**Product**
A remote-controlled rescue lifebuoy that drives itself to a person in the water and brings them back.

**Who needs it, and why**
Beach, harbour and flood rescue crews. Swimming out takes minutes and puts a second person at risk.

**Use**
- One rescuer switches it on, throws it in and steers it by radio. It may land on either face and must work on both.
- The casualty grips it or lies partly on it, and is towed in.
- If radio contact is lost, it returns to its launch point.

**Targets**
- Run out empty at 4 m/s; tow a casualty at 2 m/s; stop by going astern.
- 15 minutes at full thrust; radio control to 800 m.
- Hold up 142 N pulling down on the handholds, also with the float holed and flooded.
- Survive a 400 N snatch at one handhold, and a 400 N sideways blow near the free end of the propulsion housing.
- At most 1,300 x 950 x 250 mm and 20 kg.

**Safety and environment**
- Fresh and salt water, sun, rough handling.
- IP68, agreed as 1 m for one hour.
- No finger, a child's included, may reach moving blades (ISO 13857).
- One switch cuts all drive.

**Must fit**
- The stations' chargers: 25.2 V nominal system, two-pin SP13 plug.
- Electrical input 2,400 W in all at full thrust.
- Grab lines and hoisting ropes up to 16 mm.

**Volume and maker**
- 600 a year.
- The maker is a small plastics and light-engineering works. Tooling has to suit that short run, and final assembly is bench work with hand tools.

## Design

**What the throw and the casualty ask for**

The buoy can land on either face, so the float, intakes and aerials must serve both. Three loads govern: 142 N down on the handles, 400 N at one handle, and 400 N sideways on a pod. The pumps must also stay under water while someone hangs on the float.

**Two jets on a horseshoe**

A casualty needs a way in from astern, so the float is a horseshoe with an opening about 430 mm wide. A jet stands at the end of each leg, 610 mm apart. Speed difference steers: one jet alone at 115 N turns the buoy with 115 x 0.305 = 35 N m, without a rudder.

The alternative is one pump of twice the thrust. At the same jet speed every diameter grows by 1.41: the 84 mm impeller to 119 mm, the 160 mm pod to 226 mm. It would have to sit on the centreline, either taking half the opening's width or blowing at the casualty from the bow. It loses, though two drives double the parts.

**Weight aft keeps the pumps wet**

The two packs weigh 2.15 kg each. In the bow they would move the centre of mass forward by 4.3 x (959 - 484) / 16 = 128 mm and lift the pods. So one pack lies in each leg, right ahead of its speed controller. By estimate the water then stands 109 mm over the pump axis when empty and 63 mm with 142 N on the handles. The bell mouth's radius is 55 mm, which leaves 8 mm of cover.

The price is legs that carry little. Drive current, however, stays out of the bow, where the compass is.

**One skin, with foam behind it**

The hull is rotationally moulded HDPE, 4 mm thick. Two thermoformed halves would need about 3.4 m of welded seam round both rims; this skin has none. The handles are part of it: a hollow bar about 32 x 38 mm over a 140 mm hand hole. At 400 N, 400 x 140 / 4 = 14 N m over some 3.5 cm³ gives 4 MPa; HDPE yields at some 20 MPa, and at about half that in hot sun.

Two foam fills of 515 g at 35 kg/m³ make 29 litres. With the sealed battery cases they should keep about 240 N of lift in a flooded hull.

**Motor and pump, without a gearbox**

Each motor gives 0.032 N m per ampere: 1.5 N m at 47 A, 2.3 N m at 72 A for seconds. At 6,500 rpm the rated torque is 1.0 kW. Two drives take 2 x 47 x 25.2 = 2,370 W. A reducer would suit a larger, slower impeller, but the pump's flange already fills the pod at 134 mm, so the impeller sits on the motor shaft.

Its 40 mm pitch advances 4.3 m/s at full speed. The estimated 17 L/s needs 3.7 m/s between hub and tip, and should take just the rated torque. Estimated thrust is 115 N with the pod wholly under water; a full pack would give 143 N if the throttle were not held back. A stainless 6900 bearing close to the impeller carries either, at a small part of its rating of roughly 1 kN. A 608 at the far end slides against a wave spring.

A cross pin drives the hub. On the left, 2.3 N m puts 128 N on each pin end, 5 mm outside the shaft: about 240 MPa in bending, so the pin is ordered cold-drawn. The right impeller's slot is too short for the left pin, so the pair cannot be swapped.

**Fingers out, water in**

Each pod has 16 slots about 6 x 116 mm, eight on either side. Together they open 11,000 mm², so 17 L/s enter at 1.5 m/s. The outlet guard has 7 mm gaps and lies 70 mm from the blades, where ISO 13857 asks 40 mm for children.

Slots on one face only would keep air out, but either face may be up. With slots all round, the dry upper ones would let air in at a standstill above about 15 L/s empty, and 7 L/s with 142 N on the handles. So the sides that face up or down are closed. The highest slot reaches 42 mm above the pump's axis, by estimate 63 - 42 = 21 mm under water at its after end with 142 N on the handles. The buoy then floats about 5 degrees bow up, which takes 116 x tan 5° = 10 mm at the slot's front end and leaves 11 mm there. Air is still the design's main weakness: the slots have to be tested with the stronger pump that the tow needs, both for air drawn in and for air trapped under the closed top.

**A blow on the pod**

400 N acting 233 mm behind the leg's end makes 93 N m. Eight M4 screws on a 120 mm circle share it, the worst with 4 x 93 / (8 x 0.12) = 390 N. Their rivet nuts grip 3 mm aluminium plates behind the plastic, which also back the O-ring.

The polycarbonate shell has a rib behind each intake bar, and the same ribs on its closed sides. The duct's five-strut spider sits on the motor's nose and leads part of the blow into the housing. By estimate the blow still uses 0.7 mm of the 1 mm tip gap.

**Cells that stay dry in a wet hull**

Each pack, its fuses and its speed controller share a 90 mm aluminium tube between the drive's bulkhead and a cap, with an O-ring at each end. Relying on the hatch seal alone would put bare contacts one leak away from sea water.

A pack of 17.5 milliohms makes 47² x 0.0175 = 39 W. Over 19 minutes that warms pack and tube by under 20 K, even with no cooling. The speed controller is screwed to the bulkhead, which the intake water cools.

**The bow, its aerials and its cables**

The control box hangs under a 136 mm deck, which passes the 140 mm hatch opening. A satellite receiver and an 868 MHz aerial look toward each face; the two 55 mm aerials and the box between them need 159 mm, hence the 210 mm hump.

Three cables leave each battery case by one gland, run through a 56 mm way in the foam and end in one plug. Three motor leads pass the bulkhead by another gland. The button carries only control current; off, it opens both packs' switches.

**Processes for 600 a year**

- Pod shells, ducts, nozzles and the control box are injection moulded; they hold screw bosses, vanes and slots that would take long to machine. They need draft and walls of 2 to 3 mm.
- Impellers are investment-cast in stainless 316, and their blade edges milled thin.
- Bulkheads, housings, caps and shafts are turned; bearing seats on the shaft are ground.
- Deck, hangers, plates and guards are laser-cut, the hangers then bent, and the ASA hatch is routed; none needs a tool of its own.

**Assembly and service**

Plates, hangers and rivet nuts go into the hull first, then foam round removable cores. Each drive and its battery case are built and leak-tested on the bench and slide into the leg as one. Duct, impeller, nozzle, guard and shell follow from astern. The control box enters by the hatch, then the leg plugs go in and the hatch is screwed down. The shaft seal is reached by taking off shell, nozzle, impeller and duct and pressing out the cross pin; pulling the two leg plugs makes the bow dead.

**Check against the brief**

The model that follows lacks the stronger pump, which holds up its release. The grab line and the marks on the legs are not drawn.

- Size: met; 1,150 x 822 x 225 mm over the charging cap.
- Mass: not shown; 16 kg is the working estimate, and a tally of the groups comes nearer 18 kg. A hull wall 20% over nominal eats into the 2 kg left, so every piece has to be added up at its heaviest.
- 142 N on the handles: met by estimate, intact and flooded; float test to follow. Aft on the legs it bears less, down to about 40 N at the last rope eyes; more stands it upright. It could then fall on a casualty, so these two eyes have pockets but no hole, and the grab line ends at the next pair, 289 mm further forward, where the float test has to show that the buoy bears 142 N. A grip on the bare leg ends still tips it, and more volume there would cost the pumps their 8 mm of cover; so a struck-out hand, fused into the skin in the mould, marks both faces of each leg as no handhold, and the crew must bring a handle to the casualty, which lessens this risk but does not end it. It stays open: leg volume and pump depth must be reworked together, or the buyer asked whether the marks suffice. With 142 N on the hatch, the top 17 mm of the blades run dry, so the tow of a casualty lying there is not secured; more volume in the bow has to be worked out with the new pump.
- 400 N at a handle: met by estimate, 4 MPa. On a pod: to be tested; the worst leg screw sees 390 N, but shell, spider and tip gap need a load test.
- Tow at 2 m/s: missed. With slots all round and 50 N on the handles, air would limit each pod to about 53 N, or 1.4 m/s. With the upper ones closed, and even if no air gets in, 17 x (6.8 - 2) = 82 N a pod falls short of the 53 x (2 / 1.4)² = 108 N needed, so impeller and nozzle must be reworked for more thrust within 2,400 W.
- Run out at 4 m/s: to be tested, and doubtful. For 115 N the jet must leave the guard's gaps at about 115 / 17 = 6.8 m/s, so at 4 m/s only 17 x 2.8 = 48 N a pod is left. The reworked pump must also match the drag measured at this speed; if 2,400 W cannot serve both, the buyer has to be asked which speed comes first.
- Astern: the controllers reverse; stopping to be tested.
- Full thrust for 15 minutes: not shown. The charge lasts 15 Ah / 47 A = 19 minutes, but the voltage sinks meanwhile, and at 21 V the motor turns at only 300 x 21 = 6,300 rpm even without load. The speed at the fifteenth minute must be worked out from the cells' discharge curve, and the winding changed if it is under 6,500 rpm.
- 25.2 V, SP13: met. 2,400 W: not shown; the control board reads each pack's voltage and current, but the software that must hold the throttle back, on a full pack to 40 A each (2 x 40 x 29.4 = 2,352 W), isn't in the model yet.
- Radio to 800 m and return to launch: hardware fitted, to be tested.
- IP68, salt, sun and rough handling: to be tested.
- Finger safety: met at the outlet by distance; the intakes to be checked with the test finger.
- One switch: met.
- Ropes: met; five 20 mm holes stay open.
- Either face up: met in layout; handling to be tested.
- Tooling for 600 a year: not shown; the moulds have to be priced and spread over the run.

design.py (build123d, millimetres) builds the pieces and their assembly, and ends with product, the parts list, where each made piece names the folder of its shop programs. Its other words: bodies: what moves as one, the first standing still; joins: how the copies of a body hold; joints: a tree, each at 0 in the pose drawn; cables: drawn only; order: each copy with the way it comes from, and how far; show: about six seconds of the product at work; comes_out: pulls right out; yearly: how many are made in a year; spec: the ratings, loads, sizes and flows of such a product; drives: what moves each axis; balances: it walks, flies, swims or balances; tolerances: datums, sizes and fits that matter, by piece. Part 1 of 3:

FILE: design.py
"""Remote-controlled rescue lifebuoy: a horseshoe float with a water jet at the end of each leg.

It is drawn standing on its pods, nose up, with the hatch toward -y. In use it lies on either face.
"""
import math
from functools import cache
from tempfile import TemporaryDirectory

from build123d import *


# ---------------------------------------------------------------- hull
WALL = 4
# Sections from leg end to nose: inner rim x, z; outer rim x, z; half thickness; crown from, to and rim fullness in per cent
HULL_ROWS = [
    (223, 272, 387, 272, 82, 50, 50, 55),
    (220, 360, 397, 362, 81, 49, 49, 53),
    (217, 448, 406, 455, 80, 47, 47, 50),
    (216, 532, 411, 552, 78, 45, 45, 48),
    (213, 607, 407, 655, 77, 43, 43, 46),
    (196, 664, 390, 763, 77, 39, 40, 44),
    (169, 701, 356, 868, 81, 37, 42, 41),
    (134, 728, 301, 966, 90, 35, 48, 37),
    (93, 750, 222, 1056, 100, 33, 59, 33),
    (48, 763, 119, 1121, 104, 32, 65, 30),
    (0, 767, 0, 1150, 105, 32, 67, 29),
]
# The channel on each side of the hump: z; then x and half thickness at the hump's ridge, the valley and the outer crease
CHANNEL_ROWS = [
    (620, 140, 100, 240, 80, 256, 83),
    (680, 130, 86, 234, 66, 259, 74),
    (740, 118, 86, 228, 61, 262, 75),
    (800, 105, 96, 224, 58, 261, 75),
    (860, 100, 102, 219, 56, 256, 73),
    (920, 98, 104, 213, 53, 247, 69),
    (980, 95, 104, 204, 46, 233, 58),
    (1040, 77, 96, 190, 35, 214, 40),
    (1100, 40, 64, 160, 24, 190, 27),
    (1160, -10, 25, 120, 14, 160, 17),
]
RIDGE_R = 16
ROPE_HOLES = [(0, 1127, 90), (242, 996, 37), (379, 705, 9), (381, 416, -6)]  # x, z, the way the pocket opens
ROPE_D, ROPE_WEB, SCALLOP_R, SCALLOP_OUT = 20, 20, 54, 39
HANDLE_NOTCH = [(266, 920), (380, 945), (420, 858), (322, 777)]
HANDLE_ARC, HANDLE_ARC_R, HANDLE_T, HANDLE_WALL_R = [(272, 972), (372, 755)], 640, 32, 400
DIMPLE, DIMPLE_R, PIT_R, PIT_DEPTH = Plane((284, -49, 950), (4, -5, 2), (5, 4, 0)), 12.5, 5, 2.5
FLOOR_R, MELT_R = 2.5, 2.2  # at the floors of pockets; where the melt rounds a crease of the inside
BRIDGE_R, BRIDGE_H = 30, 1  # where it gathers between the rim and the rope holes of the legs
# Closed-end rivet nuts M4 for a grip of 4.5 to 7.5, all set on metal. With 20% on the moulded wall, a leg's end gives 5.2 to 6.8
# and the hatch's ledge 4.7 to 6.3; every screw then takes 4.7 of thread or more, and ends 2.2 or more short of the floor.
INSERT_D, INSERT_HEAD_D, INSERT_L, INSERT_THREAD, LEDGE_WASHER_D = 6, 8, 18, (7.5, 17), 14  # lengths as set
END_FACING, SEAT_FACING = 1, 0.5  # what the router takes off the seal lands of the legs and of the hatch
VENT_D, VENT_HEAD, VENT_ALONG, VENT_Y = 10, (18, 2.5), 0.65, 38  # in the inner wall of each hand hole, one toward each face

# ---------------------------------------------------------------- hatch; heights count from the middle plane
HATCH_Z, HATCH_D, HATCH_H = 959, 172, 104
RECESS_D, HATCH_PCD, HATCH_SCREWS = 177, 158, 6
HATCH_T, SEAT_D, OPENING_D = 6, 174, 140
GASKET_T, LIMITER_D, LIMITER_H = 5, 7, 3.5  # sponge, squeezed down to the spacers
SEAT_H = HATCH_H - HATCH_T - LIMITER_H
LEDGE_H = SEAT_H + SEAT_FACING - WALL
BUTTON_D, BUTTON_TRAVEL, SOCKET_D, SOCKET_X, CAP_SEAT, PANEL_PLAY = 16, 2.5, 13, -29, 2.5, 0.2  # 16 mm button; SP13 socket
BAY = Plane((0, 0, HATCH_Z), (1, 0, 0), (0, -1, 0)).location
M3_CLEAR, M4_CLOSE, M4_CLEAR, M4_SINK = 3.4, 4.3, 4.5, 9  # ISO 273 holes, ISO 10642 heads
M3_CLINCH, M4_CLINCH = 4.2, 5.4

# ---------------------------------------------------------------- pod, about its own axis
POD_X, POD_L, POD_RIM_D, POD_TAIL_D, POD_WALL = 305, 272, 160, 134, 3
POD_TAPER = math.degrees(math.atan((POD_RIM_D - POD_TAIL_D) / 2 / POD_L))
SLOTS, SLOT_W, SLOT_PITCH, SLOT_Z, SLOT_L = 8, 6, 11, 158, 116
RIB_Z, RIB_W, RIB_DRAFT = 74, 2, 0.5  # a rib behind each intake bar; its width at the front end
POD_SCREW_Z, POD_SCREW_ANGLES = 259, [22.5 + 45 * k for k in range(8)]
FLUTE_W, FLUTE_L, TAIL_PCD = 8, 20, 118
KEEPER_Z, KEEPER_ANGLE, KEEPER_CLEAR, KEEPER_PILOT, KEEPER_DEPTH = 69, -80, 2.4, 1.75, 13
POD_PLAY, DUCT_PLAY, POD_LEAD_IN = 0.15, 0.3, 1
# The duct's spider sits on the motor's nose, round the rear bearing, and leads a side load on the pod into it; with its play, 400 N take 0.7 of the 1 mm tip gap.
# It rests on the nose's shoulder until the tail screws draw it back by SPIDER_FLOAT, so that the shell alone sets its height.
SPIDER_Z0, SPIDER_Z1, SPIDER_PLAY, SPIDER_FLOAT, SPIDER_FLAT, NECK_D = 106, 120, 0.1, 1, 15.8, 37
STRUTS, STRUT_T, STRUT_Z, STRUT_DRAFT = 5, 4, 95, 1.5  # thickness at the bell's throat; where the trailing edge meets the bore
LEG_END_Z, LEG_FLOOR_Z = POD_L + END_FACING, POD_L + WALL
MOUTH_D, BULKHEAD_PCD, BACKING_D, BACKING_T, BACKING_GAP = 100, 120, (104, 144), 3, 8
RIM_Z, RIM_BORE, BULKHEAD_Z0, REGISTER_Z, BULKHEAD_Z1, PILOT_D = 254, 140, 267, 275, 288, 99.4
LEG_RING, LEG_GROOVE = (136, 4), (5.2, 3)  # O-ring bore and cord; groove width and depth. Every hole in the leg lies inside the ring
MOTOR_RING, MOTOR_GROOVE = (68, 2), (2.7, 1.5)
GLAND_X, GLAND_D, ESC_X, ESC_W, ESC_L, ESC_HOLES, ESC_H, ESC_BASE = 22, 16, -12, 30, 42, 56, 75, 5
TAPPED_L, DRILLED_L, M4_CORE, RELIEF_D, RELIEF_L, WASHER_T = 8.5, 10, 3.3, 17, 0.5, 1.6
NOSE_Z, NOSE_BORE, FLUSH_D, FLUSH_Z, SHAFT_HOLE_D, NOSE_WEB, NECK_Z, FLOOR_Z = 98, 28, 4, 103, 19, 4, 174, 200
MOTOR_D, MOTOR_FLANGE_D, MOTOR_FLANGE_Z, MOTOR_PCD, MOTOR_SCREWS = 64, 89, 262, 80, 6
STATOR_D, STATOR_BORE, STATOR_Z0, STATOR_Z1, WINDING_D, WINDING_L = 58, 31, 211, 261, 54, 8
# The rear bearing, a 6900 in a K7 seat, takes the thrust both ways; the front one, a 608, slides in a G7 seat against a wave spring
BEARING_D, FRONT_W, REAR_W, REAR_Z, BEARING_PRESS, BEARING_SLIDE = 22, 7, 6, 116.5, 0.01, 0.02
FRONT_BALL, REAR_BALL, WAVE_D, WAVE_T, WAVE_H = 4, 3, (17.8, 21.6), 0.3, 1.2
CLIP_T, CLIP_GROOVE, SNAP_T, SNAP_GROOVE = 1, (23, 1.1), 0.8, (9.5, 0.9)  # DIN 472 circlip, SW snap ring; groove diameter and width
SEAL_HEAD, SEAL_SEAT = (24, 11), (26, 5.5)  # mechanical face seal, type 301: diameter and fitted length
RUBBER_GRIP = 0.08  # its bellows and its cup are 0.4 tight when free
SHAFT_D, JOURNAL_D, ROTOR_BORE, BOND_PLAY, COLLAR_D = 8, 10, 10, 0.06, 12
RING_PRESS = 0.004  # on the shaft under both inner rings; held to js5, this is ISO 286 k5
UNBALANCE = 1  # g mm left in an impeller, and in a shaft with its rotor: ISO 21940 G 6.3 when put together
THREAD_Z0, THREAD_Z1, PIN_Z, PIN_D = 67, 83, 94, 3
# Both drive pins bear at both ends: 235 and 175 MPa at peak torque. The left one is too long for the right impeller's slot, so the pair can't be swapped.
LEFT_PIN, RIGHT_PIN = 18, 14
IMPELLER_D, HUB_D, HUB_Z0, HUB_Z1, HUB_BORE, NUT_SEAT_Z = 84, 34, 68, 97, 8.03, 80
SEAL_Z = HUB_Z1 + SEAL_HEAD[1]
BLADES, BLADE_PITCH, BLADE_SPAN, BLADE_Z = 4, 40, 76, 79  # the pitch takes the motor's rated torque at full speed
BLADE_ROOT_R, BLADE_ROOT_T, BLADE_TIP_T, CAST_EDGE_T = 18.2, 3.5, 1.8, 1.3  # thickness at mid-chord, and of the edges as cast
FAIRED_EDGE_T, FAIRING_R = 0.4, (22, 27)  # each blade's back is faired down to both edges; this runs out toward the hub between the two radii
DUCT_BORE, DUCT_WALL, DUCT_Z0, DUCT_Z1, BELL_R = 86, 3, 66, 100, 12
KNEE_Z = DUCT_Z1 - BELL_R
NOZZLE_D, THROAT_Z, SKIRT_Z, VANES = 64, 16, 73, 7
GUARD_D, GUARD_T, GUARD_WEB, GUARD_GAP, GUARD_RINGS, GUARD_RIM_H, SPOKES, GUARD_KEY = 76, 3, 2.5, 7, 3, 1.5, 5, (4, 2)
DRAIN_D, DRAIN_PCD, BOSS_D, TAIL_CLEAR, TAIL_PILOT = 6, 100, 8.5, 3.9, (2.9, 11)  # for 3.5 thread-forming screws
DRAFT = 0.6

# ---------------------------------------------------------------- inside the legs
# Each pack lies with its fuses, plug and speed controller in a sealed case: a tube between the drive's bulkhead and a cap, on two tie rods.
# It lies as far aft as the speed controller allows, so that the pump's mouth stays under water with 142 N on the handles.
TUBE_D, TUBE_WALL, TUBE_L, TUBE_PLAY, TUBE_LEAD_IN = 90, 1.5, 365, 0.15, (0.7, 2)
CASE_RING, CASE_GROOVE_W, CASE_GROOVE_AT = (83, 2.5), 3.3, 4  # O-ring bore and cord, squeezed by 0.5; its groove's width, and distance from the tube's end
CAP_T, CAP_SPIGOT_L, CAP_BORE, CASE_VENT_D = 5, 10, 80, 12
ROD_Y, ROD_L, ROD_IN, ROD_SLEEVE_D, SPACER_D, SPACER_L, STRAP_W, STRAP_T, STRAP_SUNK = 37, 370, 7, 5.3, 7, 80, 20, 3, 2
PACK_D, PACK_FLATS, PACK_L = 86.6, 68, 230  # three layers of 14 cells 18650, bedded in the tube with thermal paste
PACK_Z, CAP_Z = BULKHEAD_Z1 + SPACER_L + STRAP_T - STRAP_SUNK, LEG_FLOOR_Z + TUBE_L
STRAP_Z = (BULKHEAD_Z1 + SPACER_L, PACK_Z + PACK_L - STRAP_SUNK)
PLUG_AT, PLUG_IN, PLUG_OUT, PLUG_PITCH, CONTACT_GRIP = (25, 13), 8, 14, 11, 0.04  # XT90
MAXI_FUSE, MINI_FUSE, FUSE_SUNK, MAIN_FUSE_AT, SMALL_FUSES = (9, 29, 22), (11, 3.8, 16), 8, (17, -15), [(-22, 10), (-22, -10)]
# Foam fills the hull but for a well round each case, the bay under the hatch, and the ways between them, through which a leg's plug passes.
# Swamped, the buoy keeps 240 N of lift, and floats level with 142 N on the handles.
FOAM_SHRINK, WELL_PLAY, WELL_TOP, BAY_D, BAY_TAIL = 1, 0.5, 710, 200, 44
CABLE_WAY, CABLE_WAY_D, AIR_WAY_D = Edge.make_line((POD_X, 0, 680), (60, 0, 880)), 56, 6

# ---------------------------------------------------------------- inside the bow
SHEET, BEND_R = 2, 2
HANGER_W, HANGER_FOOT_W, HANGER_Y, HANGER_FOOT_Y, HANGER_EAR_Y, HANGER_NOTCH, HANGER_LAND = 98, 48, 76, 52, 60, 62, 10
FOOT_SCREW, DECK_D, DECK_H = (14, 60), 136, 24
LEG_SOCKET_D, LEG_SOCKETS, HATCH_SOCKET_AT, SOCKET_TAIL, ELBOW = 17, [(-27, -17), (27, -17)], (0, -30), 18, 28  # SP17 and SP13 connectors
RECEIVER_AT, RECEIVER_STUD_D, AERIAL_AT, SMA_D, STUD_L = (18, 22), 10, (-26, 22), 6.35, 8
DIODE_AT, DIODE = (-4, 22), (13, 24, 12)
BOX_W, BOX_H, BOX_WALL, BOX_GASKET_T, BOX_GAP, BOX_SCREW = 88, 46, 2, 1.5, 1, (28, 51)
BOARD_L, BOARD_W, BOARD_T, BOARD_R, BOARD_HOLES, BOARD_HOLE_D, BOARD_Y, BOARD_LIFT = 80, 42, 1.6, 3, (72, 34), 3.2, 19, 18
BOARD_SOCKETS = {"left": (-30.5, 7), "right": (-30.5, -7), "button": (-35.5, 0), "front gnss": (-24, 0), "back gnss": (-16.4, -7),
                 "front aerial": (36, 4), "back aerial": (29, -12.6)}

UP = (Align.CENTER, Align.CENTER, Align.MIN)
DOWN = (Align.CENTER, Align.CENTER, Align.MAX)


def pod_r(z):
    """Outside radius of the pod shell."""
    return (POD_TAIL_D + (POD_RIM_D - POD_TAIL_D) * z / POD_L) / 2


def lean(height, angle=DRAFT):
    return height * math.tan(math.radians(angle))


def ring_of(pcd, count, start=0):
    return [Vector(pcd / 2, 0).rotate(Axis.Z, start + 360 * k / count) for k in range(count)]


def corners_of(x, y):
    return [(a * x, b * y) for b in (1, -1) for a in (1, -1)]


def on_pod(angle, z, depth=0):
    """A place on the pod's cone, with z pointing out of it."""
    return Rot(0, 0, angle) * Pos(pod_r(z), 0, z) * Rot(0, 90 + POD_TAPER, 0) * Pos(0, 0, -depth)


def on_handle_wall():
    """A vent's place, with z pointing into the hand hole. The wall is hollow, so the head bears on its rim."""
    wall = RadiusArc(HANDLE_NOTCH[-1], HANDLE_NOTCH[0], HANDLE_WALL_R)
    at, along = wall @ VENT_ALONG, wall % VENT_ALONG
    return Plane((at.X, VENT_Y, at.Y), (0, 1, 0), (along.Y, 0, -along.X)).offset(VENT_HEAD[0] ** 2 / 8 / HANDLE_WALL_R).location


def profile(*points):
    """A closed half section (radius, z) to revolve."""
    return Face(Wire.make_polygon([(r, 0, z) for r, z in points]))


PODS = [Pos(-POD_X, 0, 0), Pos(POD_X, 0, 0) * Rot(0, 0, 180)]
ROPE_EYES = [Plane.XZ.location * Pos(x, z) * Rot(0, 0, way) for x, z, way in ROPE_HOLES]
OPEN_EYES = ROPE_EYES[:-1]  # a pull at the last pair would stand the buoy upright, so it has pockets but no hole
HATCH_HOLES = ring_of(HATCH_PCD, HATCH_SCREWS, 90)
BULKHEAD_HOLES = ring_of(BULKHEAD_PCD, len(POD_SCREW_ANGLES), POD_SCREW_ANGLES[0])
MOTOR_HOLES = ring_of(MOTOR_PCD, MOTOR_SCREWS)
TAIL_HOLES, DUCT_HOLES = ring_of(TAIL_PCD, 4, 45), ring_of(TAIL_PCD, 4)
ESC_SCREWS = [(ESC_X, ESC_HOLES / 2), (ESC_X, -ESC_HOLES / 2)]
EAR_HOLES, FOOT_HOLES = ring_of(HATCH_PCD, HATCH_SCREWS)[1:3], corners_of(*FOOT_SCREW)[:2]
DECK_SCREWS, BOX_SCREWS = corners_of(*FOOT_SCREW[::-1]), corners_of(*BOX_SCREW)
BOARD_SCREWS = corners_of(BOARD_HOLES[0] / 2, BOARD_HOLES[1] / 2)
HATCH_INSERTS = [BAY * Pos(p.X, p.Y, SEAT_H) for p in HATCH_HOLES]
END_INSERTS = [pod * Pos(p.X, p.Y, LEG_END_Z) * Rot(180, 0, 0) for pod in PODS for p in BULKHEAD_HOLES]
HULL_INSERTS = HATCH_INSERTS + END_INSERTS
ROD_HOLES = [(0, ROD_Y), (0, -ROD_Y)]
PACK_SOCKET = Pos(*PLUG_AT) * Rot(0, 0, 90)
VENTS = [Rot(0, 0, turn) * on_handle_wall() for turn in (180, 0)]


# ================================================================ hull
# Each feature takes a wall: 0 gives it as the outside has it, WALL as the room inside has it.
def even_spline(points, ways=None):
    return Edge.make_spline(points, ways, parameters=list(range(len(points))), scale=False)


def hull_section(row, wall):
    """Half a section: a round inner flank, the crown, and an outer flank that thins toward the rim."""
    xi, zi, xo, zo, high, start, end, full = row
    inner, across = Vector(xi, 0, zi), Vector(xo - xi, 0, zo - zi)
    start, end, full = (start - 0.5) / 100, (end + 0.5) / 100, full / 100

    def at(s, h):
        return inner + across * s + Vector(0, -high * h, 0)

    line = Wire([
        Edge.make_bezier(at(0, 0), at(0, 0.55), at(0.45 * start, 1), at(start, 1)),
        Edge.make_line(at(start, 1), at(end, 1)),
        Edge.make_bezier(at(end, 1), at(end + (1 - end) * (full + 0.55) / 2, 1), at(1, full), at(1, 0)),
    ])
    normal = across.normalized().cross(Vector(0, -1, 0))
    points = [line @ (k / 16) + (line % (k / 16)).cross(normal) * wall for k in range(17)]
    ways = [Vector(0, -(points[1] - points[0]).length, 0), Vector(0, (points[-1] - points[-2]).length, 0)]
    return Wire([even_spline(points, ways), Edge.make_line(points[-1], points[0])])


def horseshoe(wall):
    """One leg and half the bow, lofted through three sections to a row."""
    rows = HULL_ROWS + [(-r[0], r[1], -r[2], *r[3:]) for r in HULL_ROWS[-2::-1]]
    fair = [even_spline([Vector(k, size) for k, size in enumerate(column)]).geom_adaptor() for column in zip(*rows)]
    return Solid.make_loft([hull_section([curve.Value(k / 3).Y() for curve in fair], wall) for k in range(3 * len(HULL_ROWS) - 2)])


def channel(wall):
    sections, floor = [], channel(0).faces().sort_by(Axis.Y)[-1] if wall else None
    for z, x0, h0, x1, h1, x2, h2 in CHANNEL_ROWS:
        flank = [Vector(x1 + (x0 - x1) * t, -h1 - (h0 - h1) * t**1.5, z) for t in (1.15, 0.85, 0.55, 0.25)]
        bank = [Vector(x1 + (x2 - x1) * t, -h1 - (h2 - h1) * t**2, z) for t in (0, 0.6, 1.1, 1.5)]
        line = Edge.make_spline(flank + bank)
        points = [line @ (k / 12) for k in range(13)]
        if wall:  # where the channel dives toward the nose, a section cuts the wall aslant
            points = [p + Vector(0, 0, 1).cross(line % (k / 12)) * wall / math.sqrt(1 - floor.normal_at(p).Z ** 2) for k, p in enumerate(points)]
        lid = Wire.make_polygon([points[-1], (points[-1].X, -140, z), (points[0].X, -140, z), points[0]], close=False)
        sections.append(Wire([even_spline(points), *lid.edges()]))
    return Solid.make_loft(sections)


def scallop(wall):
    with BuildPart() as pocket:
        with BuildSketch(Plane.XY.offset(ROPE_WEB / 2 - wall)):
            with Locations((SCALLOP_OUT, 0)):
                Circle(SCALLOP_R + wall)
        extrude(amount=120, taper=-2)
        fillet(pocket.edges().sort_by(Axis.Z)[0], FLOOR_R + wall)
    return pocket.part


def handle_notch(wall):
    """The hand hole and the hollow over the grip."""
    with BuildPart() as notch:
        with BuildSketch(Plane.XZ.offset(-5)) as plan:
            with BuildLine():
                Polyline(*HANDLE_NOTCH)
                RadiusArc(HANDLE_NOTCH[-1], HANDLE_NOTCH[0], HANDLE_WALL_R)
            make_face()
            fillet(plan.vertices().sort_by(Axis.X)[:2], 16)
            if wall:
                offset(amount=wall, kind=Kind.INTERSECTION)
        extrude(amount=120)
        with BuildLine(Plane.XZ) as path:
            RadiusArc(*HANDLE_ARC, HANDLE_ARC_R)
        with BuildSketch(Plane(path.line @ 0, (0, 1, 0), path.line % 0)):
            with Locations((0, 60)):
                SlotCenterToCenter(120, HANDLE_T - 2 * wall, rotation=90)
        sweep(path=path.line, mode=Mode.SUBTRACT)
        grip = [e for e in creases(notch.part) if (e @ 0.5).Y > -HANDLE_T / 2 - 1]
        outboard = max(grip, key=lambda e: (e @ 0.5).dot(Vector(2, 0, 1)))
        fillet([e for e in grip if e != outboard], 3 + wall)
    return notch.part


def creases(part):
    """The sharp edges of a quarter hull, less those on its two planes of symmetry and at the leg's end."""
    normals = {}
    for face in part.faces():
        for edge in face.edges():
            if (middle := edge @ 0.5).X > 0.01 and middle.Y < -0.01 and middle.Z > POD_L + 10:
                normals.setdefault(edge, []).append(face.normal_at(middle))
    return [edge for edge, n in normals.items() if n[0].cross(n[-1]).length > 0.1]


@cache
def back_quarter(wall):
    """The right half of one face of the float; both faces have this shape."""
    body, scoop, pocket, notch = horseshoe(wall), channel(wall), scallop(wall), handle_notch(wall)
    with BuildPart() as quarter:
        add(body)
        if wall:
            split(bisect_by=Plane.XY.offset(POD_L + wall))
        fillet(quarter.faces().sort_by(Axis.Z)[0].edges().sort_by(Axis.Y)[0], WALL + 2 - wall)
        add(scoop, mode=Mode.SUBTRACT)
        fillet(creases(quarter.part), RIDGE_R - wall)
        add([notch, *(eye * pocket for eye in ROPE_EYES)], mode=Mode.SUBTRACT)
        fillet(creases(quarter.part), MELT_R + 2 * (wall - WALL) if wall else WALL)
        with Locations(*OPEN_EYES):
            Cylinder(ROPE_D / 2 + wall, 2 * ROPE_WEB, rotation=(0, 0, 180), mode=Mode.SUBTRACT)
            if wall:  # the melt gathers round the foot of the post
                with Locations((0, 0, ROPE_WEB / 2 - wall - 2)):
                    Cone(ROPE_D / 2 + wall - 0.1, ROPE_D / 2 + wall + MELT_R, 4, rotation=(0, 0, 180), align=UP, mode=Mode.SUBTRACT)
        if wall:
            with Locations(*OPEN_EYES[2:]), Locations((ROPE_D / 2 + wall + BRIDGE_H, 0, ROPE_WEB / 2 - wall - BRIDGE_H + BRIDGE_R)):
                Sphere(BRIDGE_R, rotation=(90, 0, 90), mode=Mode.SUBTRACT)
        else:
            fillet(creases(quarter.part), 2)
    return quarter.part


@cache
def front_quarter(wall):
    """The same with the hatch's seat and the dimple ahead of the handle, which has a pit in its middle."""
    plain = back_quarter(wall)
    with BuildPart() as recess:
        with Locations(BAY * Pos(0, 0, SEAT_H + SEAT_FACING - wall) * Rot(0, 0, 180)):
            Cylinder(RECESS_D / 2 + wall, 30, align=UP)
        fillet(recess.edges().sort_by(Axis.Y)[-1], FLOOR_R + wall)
        with Locations(DIMPLE):
            Sphere(DIMPLE_R + wall)
            with Locations((PIT_R - DIMPLE_R - PIT_DEPTH, 0)):
                Sphere(PIT_R + wall)
    with BuildPart() as quarter:
        add(plain)
        add(recess.part, mode=Mode.SUBTRACT)
        fillet([e for e in creases(quarter.part) if e.center().Y < -ROPE_WEB], 2)
    return quarter.part


def skin(wall):
    """The faces of all four quarters."""
    front, back = ([f for f in q.faces() if f.center().X > 0.01 and f.center().Y < -0.01] for q in (front_quarter(wall), back_quarter(wall)))
    right = front + Shell(back).mirror(Plane.XZ).faces()
    return right + Compound(right).mirror(Plane.YZ).faces()


def faired(part, within=0.1):
    """Refits the free-form faces as plain cubic patches, and knits their edges anew."""
    with TemporaryDirectory() as scratch:
        export_step(part.solid().to_splines(3, within), f"{scratch}/faired.step")
        return import_step(f"{scratch}/faired.step").solid()


def hull_moulding():
    """Three small holes in the waste of the hatch and the legs' ends join the outer skin to the inner one."""
    faces = skin(0) + skin(WALL)
    with BuildPart() as holes:
        with Locations(BAY * Pos(0, 0, LEDGE_H) * Rot(0, 0, 90), *[pod * Pos(0, 0, POD_L) for pod in PODS]):
            Cylinder(VENT_D, WALL, align=UP)
    faces = [(f - holes.part).face() if f.geom_type == GeomType.PLANE else f for f in faces]
    return faired(Solid(Shell(faces + holes.faces().filter_by(GeomType.PLANE, reverse=True))))


def make_hull():
    moulding = hull_moulding()
    with BuildPart() as hull:
        add(moulding)
        with Locations(BAY * Pos(0, 0, SEAT_H) * Rot(0, 0, 90)):
            Cylinder(SEAT_D / 2, HATCH_T, align=UP, mode=Mode.SUBTRACT)
            Hole(OPENING_D / 2, WALL + 2)
        with Locations(*PODS), Locations((0, 0, LEG_END_Z)):
            Cylinder(POD_RIM_D, WALL, align=DOWN, mode=Mode.SUBTRACT)
            Hole(MOUTH_D / 2, WALL + 2)
        with Locations(*HULL_INSERTS), Locations((0, 0, 0.5)):
            CounterSinkHole(INSERT_D / 2, INSERT_HEAD_D / 2 + 0.5, WALL + 2, 90)
        with Locations(*VENTS):
            Hole(VENT_D / 2, WALL + 2)
    return hull.part


def foam_cores():
    """A waxed mandrel, bolted to the leg's end in the bulkhead's place, forms the well; an air bag with a sleeve to each mandrel forms
    the bay and the cable ways, and comes out slack through the hatch. The vent's air way is drilled afterwards."""
    top, vent = TUBE_D / 2 + WELL_PLAY, VENTS[1]
    air_way = CABLE_WAY @ VENT_ALONG - vent.position
    with BuildPart() as cores:
        with Locations((POD_X, 0, 0)):
            add(Solid.revolve(profile((0, LEG_FLOOR_Z), (MOUTH_D / 2, LEG_FLOOR_Z), (top, CAP_Z), (top - lean(WELL_TOP - CAP_Z), WELL_TOP), (0, WELL_TOP)), 360, Axis.Z))
        with BuildSketch(Plane.XZ):
            SlotCenterPoint((0, HATCH_Z - BAY_TAIL / 2), (0, HATCH_Z), BAY_D)
        extrude(amount=120, both=True)
        for start, way, d in ((CABLE_WAY @ 0, CABLE_WAY @ 1 - CABLE_WAY @ 0, CABLE_WAY_D), (vent.position, air_way, AIR_WAY_D)):
            with BuildSketch(Plane(start, z_dir=way)):
                Circle(d / 2)
            extrude(amount=way.length)
        with Locations(vent):
            Cylinder(VENT_D / 2, 3 * WALL, align=DOWN)
    return cores.part


def make_foam_fill():
    """Rigid closed-cell foam in one half of the hull, poured through the vent's hole while the hull lies hatch up"""
    room, cores = back_quarter(WALL + FOAM_SHRINK), foam_cores()
    with BuildPart() as half:
        add(room)
        split(bisect_by=Plane.XY.offset(LEG_FLOOR_Z + BACKING_T))
        with Locations(*ROPE_EYES), Locations((SCALLOP_OUT, 0)):  # it does not rise into the thin webs of the rope eyes
            Cylinder(SCALLOP_R + WALL + MELT_R, 1.5 * ROPE_WEB, mode=Mode.SUBTRACT)
        with Locations(DIMPLE):
            Sphere(DIMPLE_R + PIT_DEPTH + WALL + MELT_R, mode=Mode.SUBTRACT)
        with BuildSketch(Plane.XZ):  # nor into the grip
            Polygon(*HANDLE_NOTCH, align=None)
        extrude(amount=120, both=True, mode=Mode.SUBTRACT)
    with BuildPart() as fill:
        add(half.part.fuse(half.part.mirror(Plane.XZ), glue=True))
        add(cores, mode=Mode.SUBTRACT)
        with Locations((POD_X, 0, LEG_END_Z)), Locations(*BULKHEAD_HOLES):
            Cylinder(INSERT_D / 2, INSERT_L, align=UP, mode=Mode.SUBTRACT)
    return fill.part


def make_backing_plate():
    """Four lie inside each leg's end. The rivet nuts are set on them, and they back the wall under the O-ring, clear of the melt in the corner"""
    with BuildPart() as plate:
        with BuildSketch() as quadrant:
            Circle(BACKING_D[1] / 2)
            Circle(BACKING_D[0] / 2, mode=Mode.SUBTRACT)
            with Locations((BACKING_GAP / 2, BACKING_GAP / 2)):
                Rectangle(BACKING_D[1], BACKING_D[1], align=Align.MIN, mode=Mode.INTERSECT)
            fillet(quadrant.vertices(), 3)
        extrude(amount=BACKING_T)
        with Locations(*BULKHEAD_HOLES[:2]):
            Hole(INSERT_D / 2)
    return plate.part


def make_ledge_washer():
    """Lies under the hatch's ledge at the two rivet nuts that have no hanger, so that all six grip alike"""
    with BuildPart() as washer:
        Cylinder(LEDGE_WASHER_D / 2, SHEET, align=UP)
        Hole(INSERT_D / 2)
    return washer.part


def make_hatch():
    with BuildPart() as hatch:
        Cylinder(HATCH_D / 2, HATCH_T, align=UP)
        with Locations((0, 0, HATCH_T)):
            Hole((BUTTON_D + PANEL_PLAY) / 2)
            with Locations((SOCKET_X, 0)):
                Hole((SOCKET_D + PANEL_PLAY) / 2)
            with Locations(*HATCH_HOLES):
                CounterSinkHole(M4_CLEAR / 2, M4_SINK / 2, counter_sink_angle=90)
    return hatch.part


def make_hatch_gasket():
    with BuildPart() as gasket:
        Cylinder(HATCH_D / 2, GASKET_T, align=UP)
        Hole(OPENING_D / 2)
        with Locations(*HATCH_HOLES):
            Hole(LIMITER_D / 2)
    return gasket.part


# ================================================================ pod
def pod_flutes(grow):
    """Four screw pockets at the tail."""
    with BuildPart() as flutes:
        with BuildSketch(Plane.XY.offset(FLUTE_L + grow)):
            with PolarLocations(TAIL_PCD / 2 + 8, 4, 45):
                SlotCenterToCenter(16, FLUTE_W + 2 * grow)
        extrude(amount=-FLUTE_L - grow - 1, taper=-1)
    return flutes.part


def pod_intake():
    """One field of slots, which a slide forms from +x."""
    with BuildPart() as field:
        with BuildSketch(Plane.YZ.offset(POD_RIM_D / 2)):
            with Locations((0, SLOT_Z)), GridLocations(SLOT_PITCH, 0, SLOTS, 1):
                RectangleRounded(SLOT_W + 0.4, SLOT_L, 2.8)
        extrude(amount=-30, taper=1)
    return field.part


def pod_ribs():
    """They deepen the bars of one field to 6 at mid-span, and their front ends are the shoulder that the bulkhead's rim stops on."""
    length, root = RIM_Z - RIB_Z, pod_r(RIB_Z) - POD_WALL
    with BuildPart() as ribs:
        with BuildSketch(Plane.YZ), Locations((0, RIB_Z)), GridLocations(SLOT_PITCH, 0, SLOTS - 1, 1):
            Trapezoid(RIB_W + 2 * lean(length, RIB_DRAFT), length, 90 - RIB_DRAFT, align=(Align.CENTER, Align.MIN))
        extrude(amount=POD_RIM_D / 2)
        with Locations((0, 0, RIB_Z)):
            Cone(root + 0.1, root + 0.1 + lean(length, RIB_DRAFT), length, rotation=(0, 0, 180), align=UP, mode=Mode.SUBTRACT)
    return ribs.part


@cache
def pod_outside():
    flutes = pod_flutes(0)
    with BuildPart() as cone:
        Cone(POD_TAIL_D / 2, POD_RIM_D / 2, POD_L, align=UP)
        fillet(cone.edges().sort_by(Axis.Z)[0], 2)
        add(flutes, mode=Mode.SUBTRACT)
    return cone.part


@cache
def pod_room():
    """The inside of the shell, with its tail floor, the rim round the guard, outlet and drains"""
    bosses, ribs, rim, top = pod_flutes(POD_WALL), pod_ribs(), GUARD_D / 2 + 0.3, POD_WALL + GUARD_RIM_H
    mouth = pod_r(POD_L - POD_LEAD_IN) - POD_WALL
    with BuildPart() as room:
        revolve(profile((0, 0), (NOZZLE_D / 2 + 1, 0), (NOZZLE_D / 2 + 1.1, POD_WALL), (rim, POD_WALL), (rim + 0.3, top), (rim + 1.8, top), (rim + 2, POD_WALL),
                        (pod_r(POD_WALL) - POD_WALL, POD_WALL), (mouth, POD_L - POD_LEAD_IN), (mouth + POD_LEAD_IN, POD_L), (0, POD_L)), Axis.Z)
        fillet(room.edges().filter_by(GeomType.CIRCLE).group_by(Axis.Z)[1].sort_by(SortBy.RADIUS)[-1], POD_WALL / 2)
        add(bosses, mode=Mode.SUBTRACT)
        with Locations((0, 0, FLUTE_L)), Locations(*TAIL_HOLES):
            Cylinder(TAIL_CLEAR / 2, POD_WALL, align=UP)
        with PolarLocations(0, 4):
            add(ribs, mode=Mode.SUBTRACT)
        with PolarLocations(DRAIN_PCD / 2, 4):
            Cylinder(DRAIN_D / 2, POD_WALL, align=UP)
    return room.part


def make_pod_shell():
    outside, room, field = pod_outside(), pod_room(), pod_intake()
    with BuildPart() as shell:
        add(outside)
        add(room, mode=Mode.SUBTRACT)
        with PolarLocations(0, 2):  # the sides that face up or down stay closed, to keep air out
            add(field, mode=Mode.SUBTRACT)
        with Locations(*[on_pod(a, POD_SCREW_Z) for a in POD_SCREW_ANGLES]):
            Hole(M4_CLOSE / 2, 2 * POD_WALL)
        with Locations(on_pod(KEEPER_ANGLE, KEEPER_Z)):
            Hole(KEEPER_CLEAR / 2, 2 * POD_WALL)
    return shell.part


def make_outlet_guard():
    """Rings and spokes; ISO 13857 asks 40 mm behind such slots for children, and the blades are 70 away"""
    with BuildPart() as guard:
        with BuildSketch() as gaps:
            for k in range(GUARD_RINGS):
                r = NOZZLE_D / 2 - k * (GUARD_GAP + GUARD_WEB)
                Circle(r)
                Circle(r - GUARD_GAP, mode=Mode.SUBTRACT)
            with PolarLocations(NOZZLE_D / 2, SPOKES, 90):
                Rectangle(NOZZLE_D, GUARD_WEB, mode=Mode.SUBTRACT)
            Circle(r - GUARD_GAP - GUARD_WEB)
            with PolarLocations(NOZZLE_D / 2, SPOKES, -90):
                Rectangle(2 * GUARD_KEY[1] + 1.6, GUARD_KEY[0] + 0.6)
        Cylinder(GUARD_D / 2, GUARD_T, align=UP)
        extrude(gaps.sketch, amount=GUARD_T, mode=Mode.SUBTRACT)
    return guard.part


def stator_vane():
    """Thickest on the line from the hub's front edge to the throat, where the mould parts."""
    def parting(r):
        return DUCT_Z0 + (THROAT_Z - DUCT_Z0) * (2 * r - HUB_D) / (NOZZLE_D - HUB_D)

    with BuildPart() as vane:
        for r in (4, 46):
            with BuildSketch(Plane.YZ.offset(r)), Locations((0, parting(r))):
                Polygon((1.6, 0), (0, 160), (-1.6, 0), (0, -160), align=None)
        loft()
        extrude(profile((16, DUCT_Z0), (13.3, 50), (5.4, 36), (7, 36), (NOZZLE_D / 2, THROAT_Z), (NOZZLE_D / 2 + 1.5, THROAT_Z),
                        (DUCT_BORE / 2 + 1, 56), (DUCT_BORE / 2 + 1, DUCT_Z0)), amount=2, both=True, mode=Mode.INTERSECT)
    return vane.part


def boss_core(length):
    """The pilot of a thread-forming screw, and the pin that cores the rest of its boss from the other end."""
    (d, depth), wide = TAIL_PILOT, TAIL_CLEAR / 2
    with BuildPart() as core:
        revolve(profile((0, 0), (d / 2 + 0.5, 0), (d / 2, 0.5), (d / 2, depth), (wide, depth), (wide + lean(length - depth), length), (0, length)), Axis.Z)
    return core.part


@cache
def nozzle_moulding():
    """Converging nozzle with stator vanes and a hollow tail cone"""
    exit_z, bore, throat, under = POD_WALL + GUARD_T, DUCT_BORE / 2, NOZZLE_D / 2, DUCT_Z0 - DUCT_WALL
    foot, lip, vane = FLUTE_L + POD_WALL, bore + DUCT_WALL - lean(KNEE_Z - DUCT_Z0) + DUCT_PLAY, stator_vane()
    skirt0, skirt1 = (pod_r(z) - POD_WALL - POD_PLAY for z in (under, SKIRT_Z))
    core = boss_core(DUCT_Z0 - foot)
    with BuildPart() as leg:
        with BuildSketch(Plane.XY.offset(foot)), Locations((TAIL_PCD / 2, 0)):
            Circle(BOSS_D / 2)
        extrude(amount=under - foot + 1, taper=-DRAFT)
        with BuildPart() as rib:
            with BuildSketch(Plane.XY.offset(foot + 2)), Locations((45, 0)):
                Rectangle(22, 1.4)
            extrude(amount=under - foot - 1, taper=-DRAFT)
            revolve(profile((0, THROAT_Z), (throat + 1.5, THROAT_Z), (bore + 1.5, 56), (bore + 1.5, DUCT_Z0), (0, DUCT_Z0)), Axis.Z, mode=Mode.SUBTRACT)
    with BuildPart() as nozzle:
        revolve(profile((throat + 0.15, exit_z), (throat + 2.7, exit_z), (throat + 2.9, THROAT_Z), (bore + 2.7, 56), (bore + 2.9, under), (skirt0, under), (skirt1, SKIRT_Z),
                        (skirt1 - 3, SKIRT_Z), (skirt0 - 3.2, DUCT_Z0), (lip + 2, DUCT_Z0), (lip + 1.9, DUCT_Z0 + 3), (lip + 0.5, DUCT_Z0 + 3), (lip, DUCT_Z0 + 2), (lip, DUCT_Z0),
                        (bore + lean(KNEE_Z - DUCT_Z0), DUCT_Z0), (bore - 0.2, 56), (throat, THROAT_Z)), Axis.Z)
        revolve(profile((0, 27), (3.4, 27), (7, 36), (14.5, 50), (HUB_D / 2, DUCT_Z0), (14.5, DUCT_Z0), (12.1, 50.6), (4.6, 37), (1.4, 30), (0, 30)), Axis.Z)
        with PolarLocations(0, VANES, 10):
            add(vane)
        with PolarLocations(0, 4, 45):
            add(leg.part)
        with BuildSketch(Plane.XY.offset(DUCT_Z0)), PolarLocations(skirt0 - 5, 1, KEEPER_ANGLE):
            RectangleRounded(7, 5, 1)  # boss for the keeper screw
        extrude(amount=SKIRT_Z - DUCT_Z0, taper=1)
        with BuildSketch(Plane.XY.offset(exit_z)), PolarLocations(throat + 1.4, SPOKES, -90):
            Rectangle(*GUARD_KEY[::-1])  # they centre the guard and keep it from turning
        extrude(amount=1 - GUARD_T, taper=1)
        with Locations((0, 0, foot)), Locations(*TAIL_HOLES):
            add(core, mode=Mode.SUBTRACT)
        with Locations((0, 0, under)), Locations(*DUCT_HOLES):
            Cylinder(TAIL_CLEAR / 2, DUCT_WALL, align=UP, mode=Mode.SUBTRACT)
    return nozzle.part


def make_nozzle():
    moulding = nozzle_moulding()
    with BuildPart() as nozzle:
        add(moulding)
        with Locations(on_pod(KEEPER_ANGLE, KEEPER_Z)):
            Hole(KEEPER_PILOT / 2, KEEPER_DEPTH)
    return nozzle.part


def duct_bell(wall):
    """The water way round the impeller, narrowest where its bell mouth begins; with a wall, the duct's outside."""
    throat = DUCT_BORE / 2 + wall
    aft = throat + lean(KNEE_Z - DUCT_Z0) * (-1 if wall else 1)
    with BuildPart() as bell:
        with BuildSketch(Plane.XZ):
            with BuildLine():
                mouth = (throat + BELL_R - wall, DUCT_Z1 - wall)
                Polyline(mouth, (0, mouth[1]), (0, DUCT_Z0), (aft, DUCT_Z0), (throat, KNEE_Z))
                TangentArc((throat, KNEE_Z), mouth, tangent=(lean(1), 1))
            make_face()
        revolve(axis=Axis.Z)
    return bell.part


def struts(*outline):
    """The spider's radial blades, thinning forward, within a turned outline."""
    with BuildPart() as blades:
        with BuildSketch(Plane.XY.offset(KNEE_Z)), PolarLocations(DUCT_BORE / 2, STRUTS):
            Rectangle(DUCT_BORE - HUB_D / 2, STRUT_T)
        extrude(amount=SPIDER_Z1 - KNEE_Z, taper=STRUT_DRAFT)
        revolve(profile(*outline), Axis.Z, mode=Mode.INTERSECT)
    return blades.part


SPIDER_R = HUB_D / 2 + DUCT_WALL
TRAILING_EDGE = [(HUB_D / 2 + 1, SPIDER_Z0), (SPIDER_R + 1, SPIDER_Z0), (DUCT_BORE / 2 - 0.5, STRUT_Z), (DUCT_BORE / 2, KNEE_Z)]


def spider_bore():
    """Its flat clocks the pump, so that the shell's tail screws find their bosses."""
    r, length = HUB_D / 2, SPIDER_Z1 - SPIDER_Z0
    with BuildPart() as bore:
        revolve(profile((0, SPIDER_Z0), (r, SPIDER_Z0), (r + lean(length - 0.5), SPIDER_Z1 - 0.5), (r + lean(length) + 0.5, SPIDER_Z1), (0, SPIDER_Z1)), Axis.Z)
        split(bisect_by=Plane((SPIDER_FLAT, 0, SPIDER_Z0), z_dir=(-1, 0, lean(1))))
    return bore.part


def make_duct():
    length, lip = DUCT_Z1 - DUCT_Z0, DUCT_BORE / 2 + BELL_R
    outside, water, core, bore = duct_bell(DUCT_WALL), duct_bell(0), boss_core(length), spider_bore()
    spider = struts(*TRAILING_EDGE, (DUCT_BORE / 2 + 1.5, KNEE_Z), (lip - 7.5, DUCT_Z1 - 4.5), (lip - 1, DUCT_Z1 - 1.5), (lip - 1.5, DUCT_Z1 + 3),
                    (SPIDER_R + 1, SPIDER_Z1), (HUB_D / 2 + 1, SPIDER_Z1))
    with BuildPart() as duct:
        add(outside)
        with Locations((0, 0, DUCT_Z1)):
            rim = pod_r(RIB_Z) - POD_WALL - DUCT_PLAY  # passes inside the shell's ribs
            Cone(rim - lean(DUCT_WALL, POD_TAPER), rim, DUCT_WALL, align=DOWN)
        add(water, mode=Mode.SUBTRACT)
        add(spider)
        with Locations((0, 0, SPIDER_Z0)):
            Cone(SPIDER_R + lean(SPIDER_Z1 - SPIDER_Z0), SPIDER_R, SPIDER_Z1 - SPIDER_Z0, align=UP)
        add(bore, mode=Mode.SUBTRACT)
        with Locations((0, 0, DUCT_Z0)), Locations(*DUCT_HOLES):
            Cone(BOSS_D / 2, BOSS_D / 2 + lean(length), length - 1, align=UP)
            add(core, mode=Mode.SUBTRACT)
    return duct.part


def blade_z(angle):
    return BLADE_Z + BLADE_PITCH * angle / 360


def blade_half(r, angle):
    """Half a blade's thickness as cast."""
    middle = BLADE_ROOT_T + (BLADE_TIP_T - BLADE_ROOT_T) * (r - BLADE_ROOT_R) / (IMPELLER_D / 2 - BLADE_ROOT_R)
    return (middle + (CAST_EDGE_T - middle) * (2 * angle / BLADE_SPAN) ** 2) / 2


def blade_back(r, angle, edge=FAIRED_EDGE_T):
    """Height of the suction side. Fairing it thins the edges and gives the blade its camber."""
    share = min(max((r - FAIRING_R[0]) / (FAIRING_R[1] - FAIRING_R[0]), 0), 1)
    return blade_z(angle) + blade_half(r, angle) - (CAST_EDGE_T - edge) * share * (2 * angle / BLADE_SPAN) ** 4


def impeller(pin, bore, stock=0, edge=FAIRED_EDGE_T):
    """Right-handed: four blades of constant pitch on a hollow hub, with a slot for the drive pin"""
    sections, root, tip = [], HUB_D / 2 - 1, IMPELLER_D / 2 + stock
    for k in range(-4, 5):
        angle = BLADE_SPAN * k / 8
        z, flare = blade_z(angle), blade_half(BLADE_ROOT_R, angle) + 2  # the root flares into the hub
        face = [(r, z - blade_half(r, angle)) for r in (BLADE_ROOT_R, tip)]
        back = [(r, blade_back(r, angle, edge)) for r in (tip, *FAIRING_R[::-1], BLADE_ROOT_R)]
        sections.append(profile((root, z - flare), *face, *back, (root, z + flare)).outer_wire().rotate(Axis.Z, angle))
    with BuildPart() as wheel:
        revolve(profile((bore / 2, NUT_SEAT_Z), (7.5, NUT_SEAT_Z), (7.5, HUB_Z1 - 6.5), (14.5, HUB_Z1 - 6.5), (14.5, HUB_Z0), (HUB_D / 2, HUB_Z0),
                        (HUB_D / 2, HUB_Z1 + stock), (bore / 2, HUB_Z1 + stock)), Axis.Z)
        fillet(wheel.edges().filter_by(GeomType.CIRCLE).group_by(Axis.Z)[-2], 1.5)
        with PolarLocations(0, BLADES, 45):
            add(Solid.make_loft(sections))
        with BuildSketch(Plane.XY.offset(PIN_Z - PIN_D / 2 - 0.4)):
            RectangleRounded(pin + 1.5, PIN_D + 0.3, 0.5)
        extrude(amount=2 * PIN_D, mode=Mode.SUBTRACT)
    return wheel.part


def make_right_impeller():
    return impeller(RIGHT_PIN, HUB_BORE)


def make_left_impeller():
    return mirror(impeller(LEFT_PIN, HUB_BORE), Plane.XZ)


# Turned outlines as (radius, z), each in the order in which it is cut
FRONT_SEAT_R, REAR_SEAT_R = (BEARING_D + BEARING_SLIDE) / 2, (BEARING_D - BEARING_PRESS) / 2
SHAFT_TOP, TUBE_SEAT_R = REGISTER_Z + FRONT_W, TUBE_D / 2 - TUBE_WALL - TUBE_PLAY
BULKHEAD_RIM = [(pod_r(z) - POD_WALL - POD_PLAY - lead, z) for z, lead in ((RIM_Z, 1), (RIM_Z + 1, 0), (LEG_END_Z, 0))]
BULKHEAD_PILOT = [(TUBE_SEAT_R - 1, BULKHEAD_Z1), (TUBE_SEAT_R, BULKHEAD_Z1 - 1), (TUBE_SEAT_R, LEG_FLOOR_Z),
                  (PILOT_D / 2 - 1, LEG_FLOOR_Z), (PILOT_D / 2, LEG_FLOOR_Z - 1), (PILOT_D / 2, LEG_END_Z)]
BULKHEAD_BORE = [(RIM_BORE / 2 + 0.5, RIM_Z), (RIM_BORE / 2, RIM_Z + 0.5), (RIM_BORE / 2, BULKHEAD_Z0),
                 (MOTOR_D / 2 + 0.5, BULKHEAD_Z0), (MOTOR_D / 2, BULKHEAD_Z0 + 0.5), (MOTOR_D / 2, REGISTER_Z)]
BULKHEAD_SEAT = [(BEARING_D / 2 + 0.5, REGISTER_Z), (FRONT_SEAT_R, REGISTER_Z + 0.5), (FRONT_SEAT_R, SHAFT_TOP + WAVE_H), (RELIEF_D / 2, SHAFT_TOP + WAVE_H)]
HOUSING_TOP, REGISTER_R, NOSE_WEB_Z = REGISTER_Z - 0.2, (MOTOR_D - 0.06) / 2, REAR_Z + REAR_W + NOSE_WEB
HOUSING_FRONT = [(REGISTER_R - 0.5, HOUSING_TOP), (REGISTER_R, HOUSING_TOP - 0.5), (REGISTER_R, BULKHEAD_Z0), (MOTOR_FLANGE_D / 2 - 0.5, BULKHEAD_Z0),
                 (MOTOR_FLANGE_D / 2, BULKHEAD_Z0 - 0.5), (MOTOR_FLANGE_D / 2, MOTOR_FLANGE_Z)]
NOSE_R, NOSE_FLAT, SHOULDER_Z = HUB_D / 2 - SPIDER_PLAY, SPIDER_FLAT - SPIDER_PLAY, SPIDER_Z1 + SPIDER_FLOAT
HOUSING_BACK = [(NOSE_R - 0.5, NOSE_Z), (NOSE_R, NOSE_Z + 0.5), (NOSE_R, SHOULDER_Z), (NECK_D / 2, SHOULDER_Z), (NECK_D / 2, NECK_Z + 2),
                (MOTOR_D / 2, FLOOR_Z), (MOTOR_D / 2, MOTOR_FLANGE_Z)]
HOUSING_BORE = [(STATOR_D / 2 + 0.5, HOUSING_TOP), (STATOR_D / 2, HOUSING_TOP - 1), (STATOR_D / 2, STATOR_Z0), (WINDING_D / 2 + 0.5, STATOR_Z0),
                (WINDING_D / 2 + 0.5, FLOOR_Z - 2), (NOSE_BORE / 2, NECK_Z)]

HOUSING_NOSE = [(NOSE_BORE / 2, NOSE_Z), (NOSE_BORE / 2, SEAL_Z - 2), (SEAL_SEAT[0] / 2, SEAL_Z), (SEAL_SEAT[0] / 2, SEAL_Z + SEAL_SEAT[1]),
                (BEARING_D / 2 + 0.3, SEAL_Z + SEAL_SEAT[1]), (REAR_SEAT_R, SEAL_Z + SEAL_SEAT[1] + 0.3), (REAR_SEAT_R, REAR_Z + REAR_W)]
CAP_SPIGOT = [(TUBE_SEAT_R - 1, -CAP_SPIGOT_L), (TUBE_SEAT_R, 1 - CAP_SPIGOT_L), (TUBE_SEAT_R, 0), (TUBE_D / 2 - 0.2, 0)]
CAP_RIM = [(TUBE_D / 2 - 2.2, CAP_T), (TUBE_D / 2 - 0.2, CAP_T - 2)]
FRONT_RING_R, REAR_RING_R = (SHAFT_D + RING_PRESS) / 2, (JOURNAL_D + RING_PRESS) / 2
RING_SEATS = [(REAR_RING_R, REAR_Z, REAR_W), (FRONT_RING_R, REGISTER_Z, FRONT_W)]  # radius, start and length
SHAFT_FRONT = [(SHAFT_D / 2 - 0.5, SHAFT_TOP), (FRONT_RING_R, SHAFT_TOP - 0.5), (FRONT_RING_R, REGISTER_Z), (ROTOR_BORE / 2 - 0.1, REGISTER_Z),
               (ROTOR_BORE / 2 - 0.1, STATOR_Z1 + 1), ((ROTOR_BORE - BOND_PLAY) / 2, STATOR_Z1), ((ROTOR_BORE - BOND_PLAY) / 2, STATOR_Z0), (COLLAR_D / 2, STATOR_Z0)]
SHAFT_TAIL = [(SHAFT_D / 2 - 0.9, THREAD_Z0), (SHAFT_D / 2, THREAD_Z0 + 0.9), (SHAFT_D / 2, HUB_Z1), (JOURNAL_D / 2 - 0.3, HUB_Z1), (JOURNAL_D / 2, HUB_Z1 + 0.9),
              (JOURNAL_D / 2, REAR_Z - SNAP_GROOVE[1]), (REAR_RING_R, REAR_Z), (REAR_RING_R, REAR_Z + REAR_W), (COLLAR_D / 2, REAR_Z + REAR_W)]


def case_groove(z):
    return profile((CASE_RING[0] / 2, z), (TUBE_D / 2, z), (TUBE_D / 2, z + CASE_GROOVE_W), (CASE_RING[0] / 2, z + CASE_GROOVE_W))


def make_bulkhead():
    """Closes the leg; carries motor, pod shell and battery tube, and gives the heat of speed controller and pack to the water."""
    relief = SHAFT_TOP + WAVE_H + RELIEF_L
    with BuildPart() as plate:
        revolve(profile(*BULKHEAD_RIM, *BULKHEAD_PILOT[::-1], (0, BULKHEAD_Z1), (0, relief), (RELIEF_D / 2, relief), *BULKHEAD_SEAT[::-1], *BULKHEAD_BORE[::-1]), Axis.Z)
        for z, (bore, _), (width, depth), way in ((LEG_END_Z, LEG_RING, LEG_GROOVE, -1), (BULKHEAD_Z0, MOTOR_RING, MOTOR_GROOVE, 1)):
            with BuildSketch(Plane.XY.offset(z)):
                Circle(bore / 2 + width)
                Circle(bore / 2, mode=Mode.SUBTRACT)
            extrude(amount=way * depth, mode=Mode.SUBTRACT)
        revolve(case_groove(LEG_FLOOR_Z + CASE_GROOVE_AT), Axis.Z, mode=Mode.SUBTRACT)
        with Locations((0, 0, BULKHEAD_Z0)), Locations(*BULKHEAD_HOLES):
            Hole(M4_CLEAR / 2)
        blind = [Pos(p.X, p.Y, BULKHEAD_Z0) for p in MOTOR_HOLES] + [Pos(x, y, BULKHEAD_Z1) for x, y in ESC_SCREWS + ROD_HOLES]
        with Locations(*blind):
            Hole(2, TAPPED_L)
            Hole(M4_CORE / 2, DRILLED_L)
        with Locations(*[on_pod(a, POD_SCREW_Z, POD_WALL + POD_PLAY) for a in POD_SCREW_ANGLES]):
            Hole(2, TAPPED_L)
        with Locations((GLAND_X, 0, BULKHEAD_Z1)):
            Hole(GLAND_D / 2)  # M16 x 1.5 for the cable gland
    return plate.part


def make_motor_housing():
    """Stands in the intake water. The nose holds the rear bearing close to the impeller, centres the duct, and shields the face seal, which two holes flush."""
    with BuildPart() as housing:
        revolve(profile(*HOUSING_BACK, *HOUSING_FRONT[::-1], *HOUSING_BORE, (NOSE_BORE / 2, NOSE_WEB_Z), (SHAFT_HOLE_D / 2, NOSE_WEB_Z),
                        (SHAFT_HOLE_D / 2, REAR_Z + REAR_W), *HOUSING_NOSE[::-1]), Axis.Z)
        with Locations((0, 0, REAR_Z)):
            Cylinder(CLIP_GROOVE[0] / 2, CLIP_GROOVE[1], align=DOWN, mode=Mode.SUBTRACT)
        with Locations((NOSE_FLAT, 0, NOSE_Z)):
            Box(HUB_D, HUB_D, SHOULDER_Z - NOSE_Z, align=(Align.MIN, Align.CENTER, Align.MIN), mode=Mode.SUBTRACT)
        with Locations((0, 0, BULKHEAD_Z0)), Locations(*MOTOR_HOLES):
            Hole(M4_CLEAR / 2)
        with Locations(Location((0, 0, FLUSH_Z), (90, 0, 0))):
            Hole(FLUSH_D / 2)
    return housing.part


def make_shaft():
    with BuildPart() as shaft:
        revolve(profile((0, THREAD_Z0), *SHAFT_TAIL, *SHAFT_FRONT[::-1], (0, SHAFT_TOP)), Axis.Z)
        with BuildSketch(Plane.XY.offset(REAR_Z)):
            Circle(COLLAR_D / 2)
            Circle(SNAP_GROOVE[0] / 2, mode=Mode.SUBTRACT)
        extrude(amount=-SNAP_GROOVE[1], mode=Mode.SUBTRACT)
        with Locations(Location((0, 0, PIN_Z), (0, 90, 0))):
            Hole(PIN_D / 2)
    return shaft.part


# ================================================================ battery case and electrics
def make_battery_tube():
    """It has no holes. It takes up the pack's heat: 39 W at the rated current warm both by 18 K in a whole discharge."""
    bore, (wide, long) = TUBE_D / 2 - TUBE_WALL, TUBE_LEAD_IN
    with BuildPart() as tube:
        revolve(profile((bore + wide, 0), (TUBE_D / 2, 0), (TUBE_D / 2, TUBE_L), (bore + wide, TUBE_L), (bore, TUBE_L - long), (bore, long)), Axis.Z)
    return tube.part


def make_battery_cap():
    with BuildPart() as cap:
        revolve(profile((0, 0), (CAP_BORE / 2, 0), (CAP_BORE / 2, -CAP_SPIGOT_L), *CAP_SPIGOT, *CAP_RIM[::-1], (0, CAP_T)), Axis.Z)
        revolve(case_groove(-CASE_GROOVE_AT - CASE_GROOVE_W), Axis.Z, mode=Mode.SUBTRACT)
        for places, d in ((ROD_HOLES, M4_CLOSE), ([(GLAND_X, 0)], GLAND_D), ([(-GLAND_X, 0)], CASE_VENT_D)):  # M16 x 1.5 and M12 x 1.5
            with Locations(*places):
                Hole(d / 2)
    return cap.part


def make_pack_strap():
    """The tie rods clamp the pack between two of them; they lie in channels of its end caps, which centres and clocks it."""
    with BuildPart() as strap:
        with BuildSketch():
            Circle(TUBE_D / 2 - TUBE_WALL - 0.5)
            Rectangle(STRAP_W, TUBE_D, mode=Mode.INTERSECT)
        extrude(amount=STRAP_T)
        with Locations(*ROD_HOLES):
            Hole(M4_CLOSE / 2)
    return strap.part


def bent_strip(plane, points, width):
    """Sheet of one width, bent along a middle line."""
    with BuildPart() as strip:
        with BuildLine(plane) as line:
            FilletPolyline(*points, radius=BEND_R + SHEET / 2)
        with BuildSketch(Plane(line.line @ 0, plane.z_dir, line.line % 0)):
            Rectangle(width, SHEET)
        sweep(path=line.line)
    return strip.part


def make_hanger():
    """Its two ears lie under the hatch seat, where two of the hatch's rivet nuts are set on them."""
    ear, foot, web, corner = LEDGE_H - SHEET / 2, DECK_H - 1.5 * SHEET, HANGER_Y + SHEET / 2, BEND_R + SHEET / 2
    strip = bent_strip(Plane.YZ, [(HANGER_FOOT_Y, foot), (web, foot), (web, ear), (HANGER_EAR_Y, ear)], HANGER_W)
    with BuildPart() as hanger:
        add(strip)
        with BuildSketch(Plane.XZ):
            Polygon((0, 0), (HANGER_FOOT_W / 2, 0), (HANGER_FOOT_W / 2, foot + corner + HANGER_LAND), (HANGER_W / 2, ear - corner - HANGER_LAND),
                    (HANGER_W / 2, HATCH_H), (0, HATCH_H), align=None)
            mirror(about=Plane.YZ)
            SlotCenterPoint((0, HATCH_H), (0, ear - corner), HANGER_NOTCH, mode=Mode.SUBTRACT)
        extrude(amount=-HATCH_D, mode=Mode.INTERSECT)
        with Locations((0, 0, ear)):
            Hole(OPENING_D / 2, SHEET)
            with Locations(*EAR_HOLES):
                Hole(INSERT_D / 2, SHEET)
        with Locations((0, 0, foot)), Locations(*FOOT_HOLES):
            Hole(M4_CLINCH / 2, SHEET)
    return hanger.part


def make_deck():
    """The lid of the control box, which hangs under it. Whatever passes through has a sealing ring."""
    with BuildPart() as deck:
        Cylinder(DECK_D / 2, SHEET, align=UP)
        with Locations(*DECK_SCREWS, DIODE_AT):
            Hole(M4_CLEAR / 2)
        with Locations(*BOX_SCREWS, *[(x, y + BOARD_Y) for x, y in BOARD_SCREWS]):
            Hole(M3_CLINCH / 2)
        for places, d in ((LEG_SOCKETS, LEG_SOCKET_D), ([HATCH_SOCKET_AT], SOCKET_D), ([RECEIVER_AT], RECEIVER_STUD_D), ([AERIAL_AT], SMA_D)):
            with Locations(*places):
                Hole((d + PANEL_PLAY) / 2)
    return deck.part


def box_flange():
    with BuildSketch() as flange:
        RectangleRounded(BOX_W + 6, BOX_W + 6, 9)
        RectangleRounded(2 * BOX_SCREW[0] + 10, 2 * BOX_SCREW[1] + 10, 4)
    return flange.sketch


def box_dome(wall):
    with BuildPart() as dome:
        with BuildSketch():
            RectangleRounded(BOX_W - 2 * wall, BOX_W - 2 * wall, 6 - wall)
        extrude(amount=BOX_H - wall, taper=1.5)
        fillet(dome.edges().group_by(Axis.Z)[-1], 3 - wall)
    return dome.part
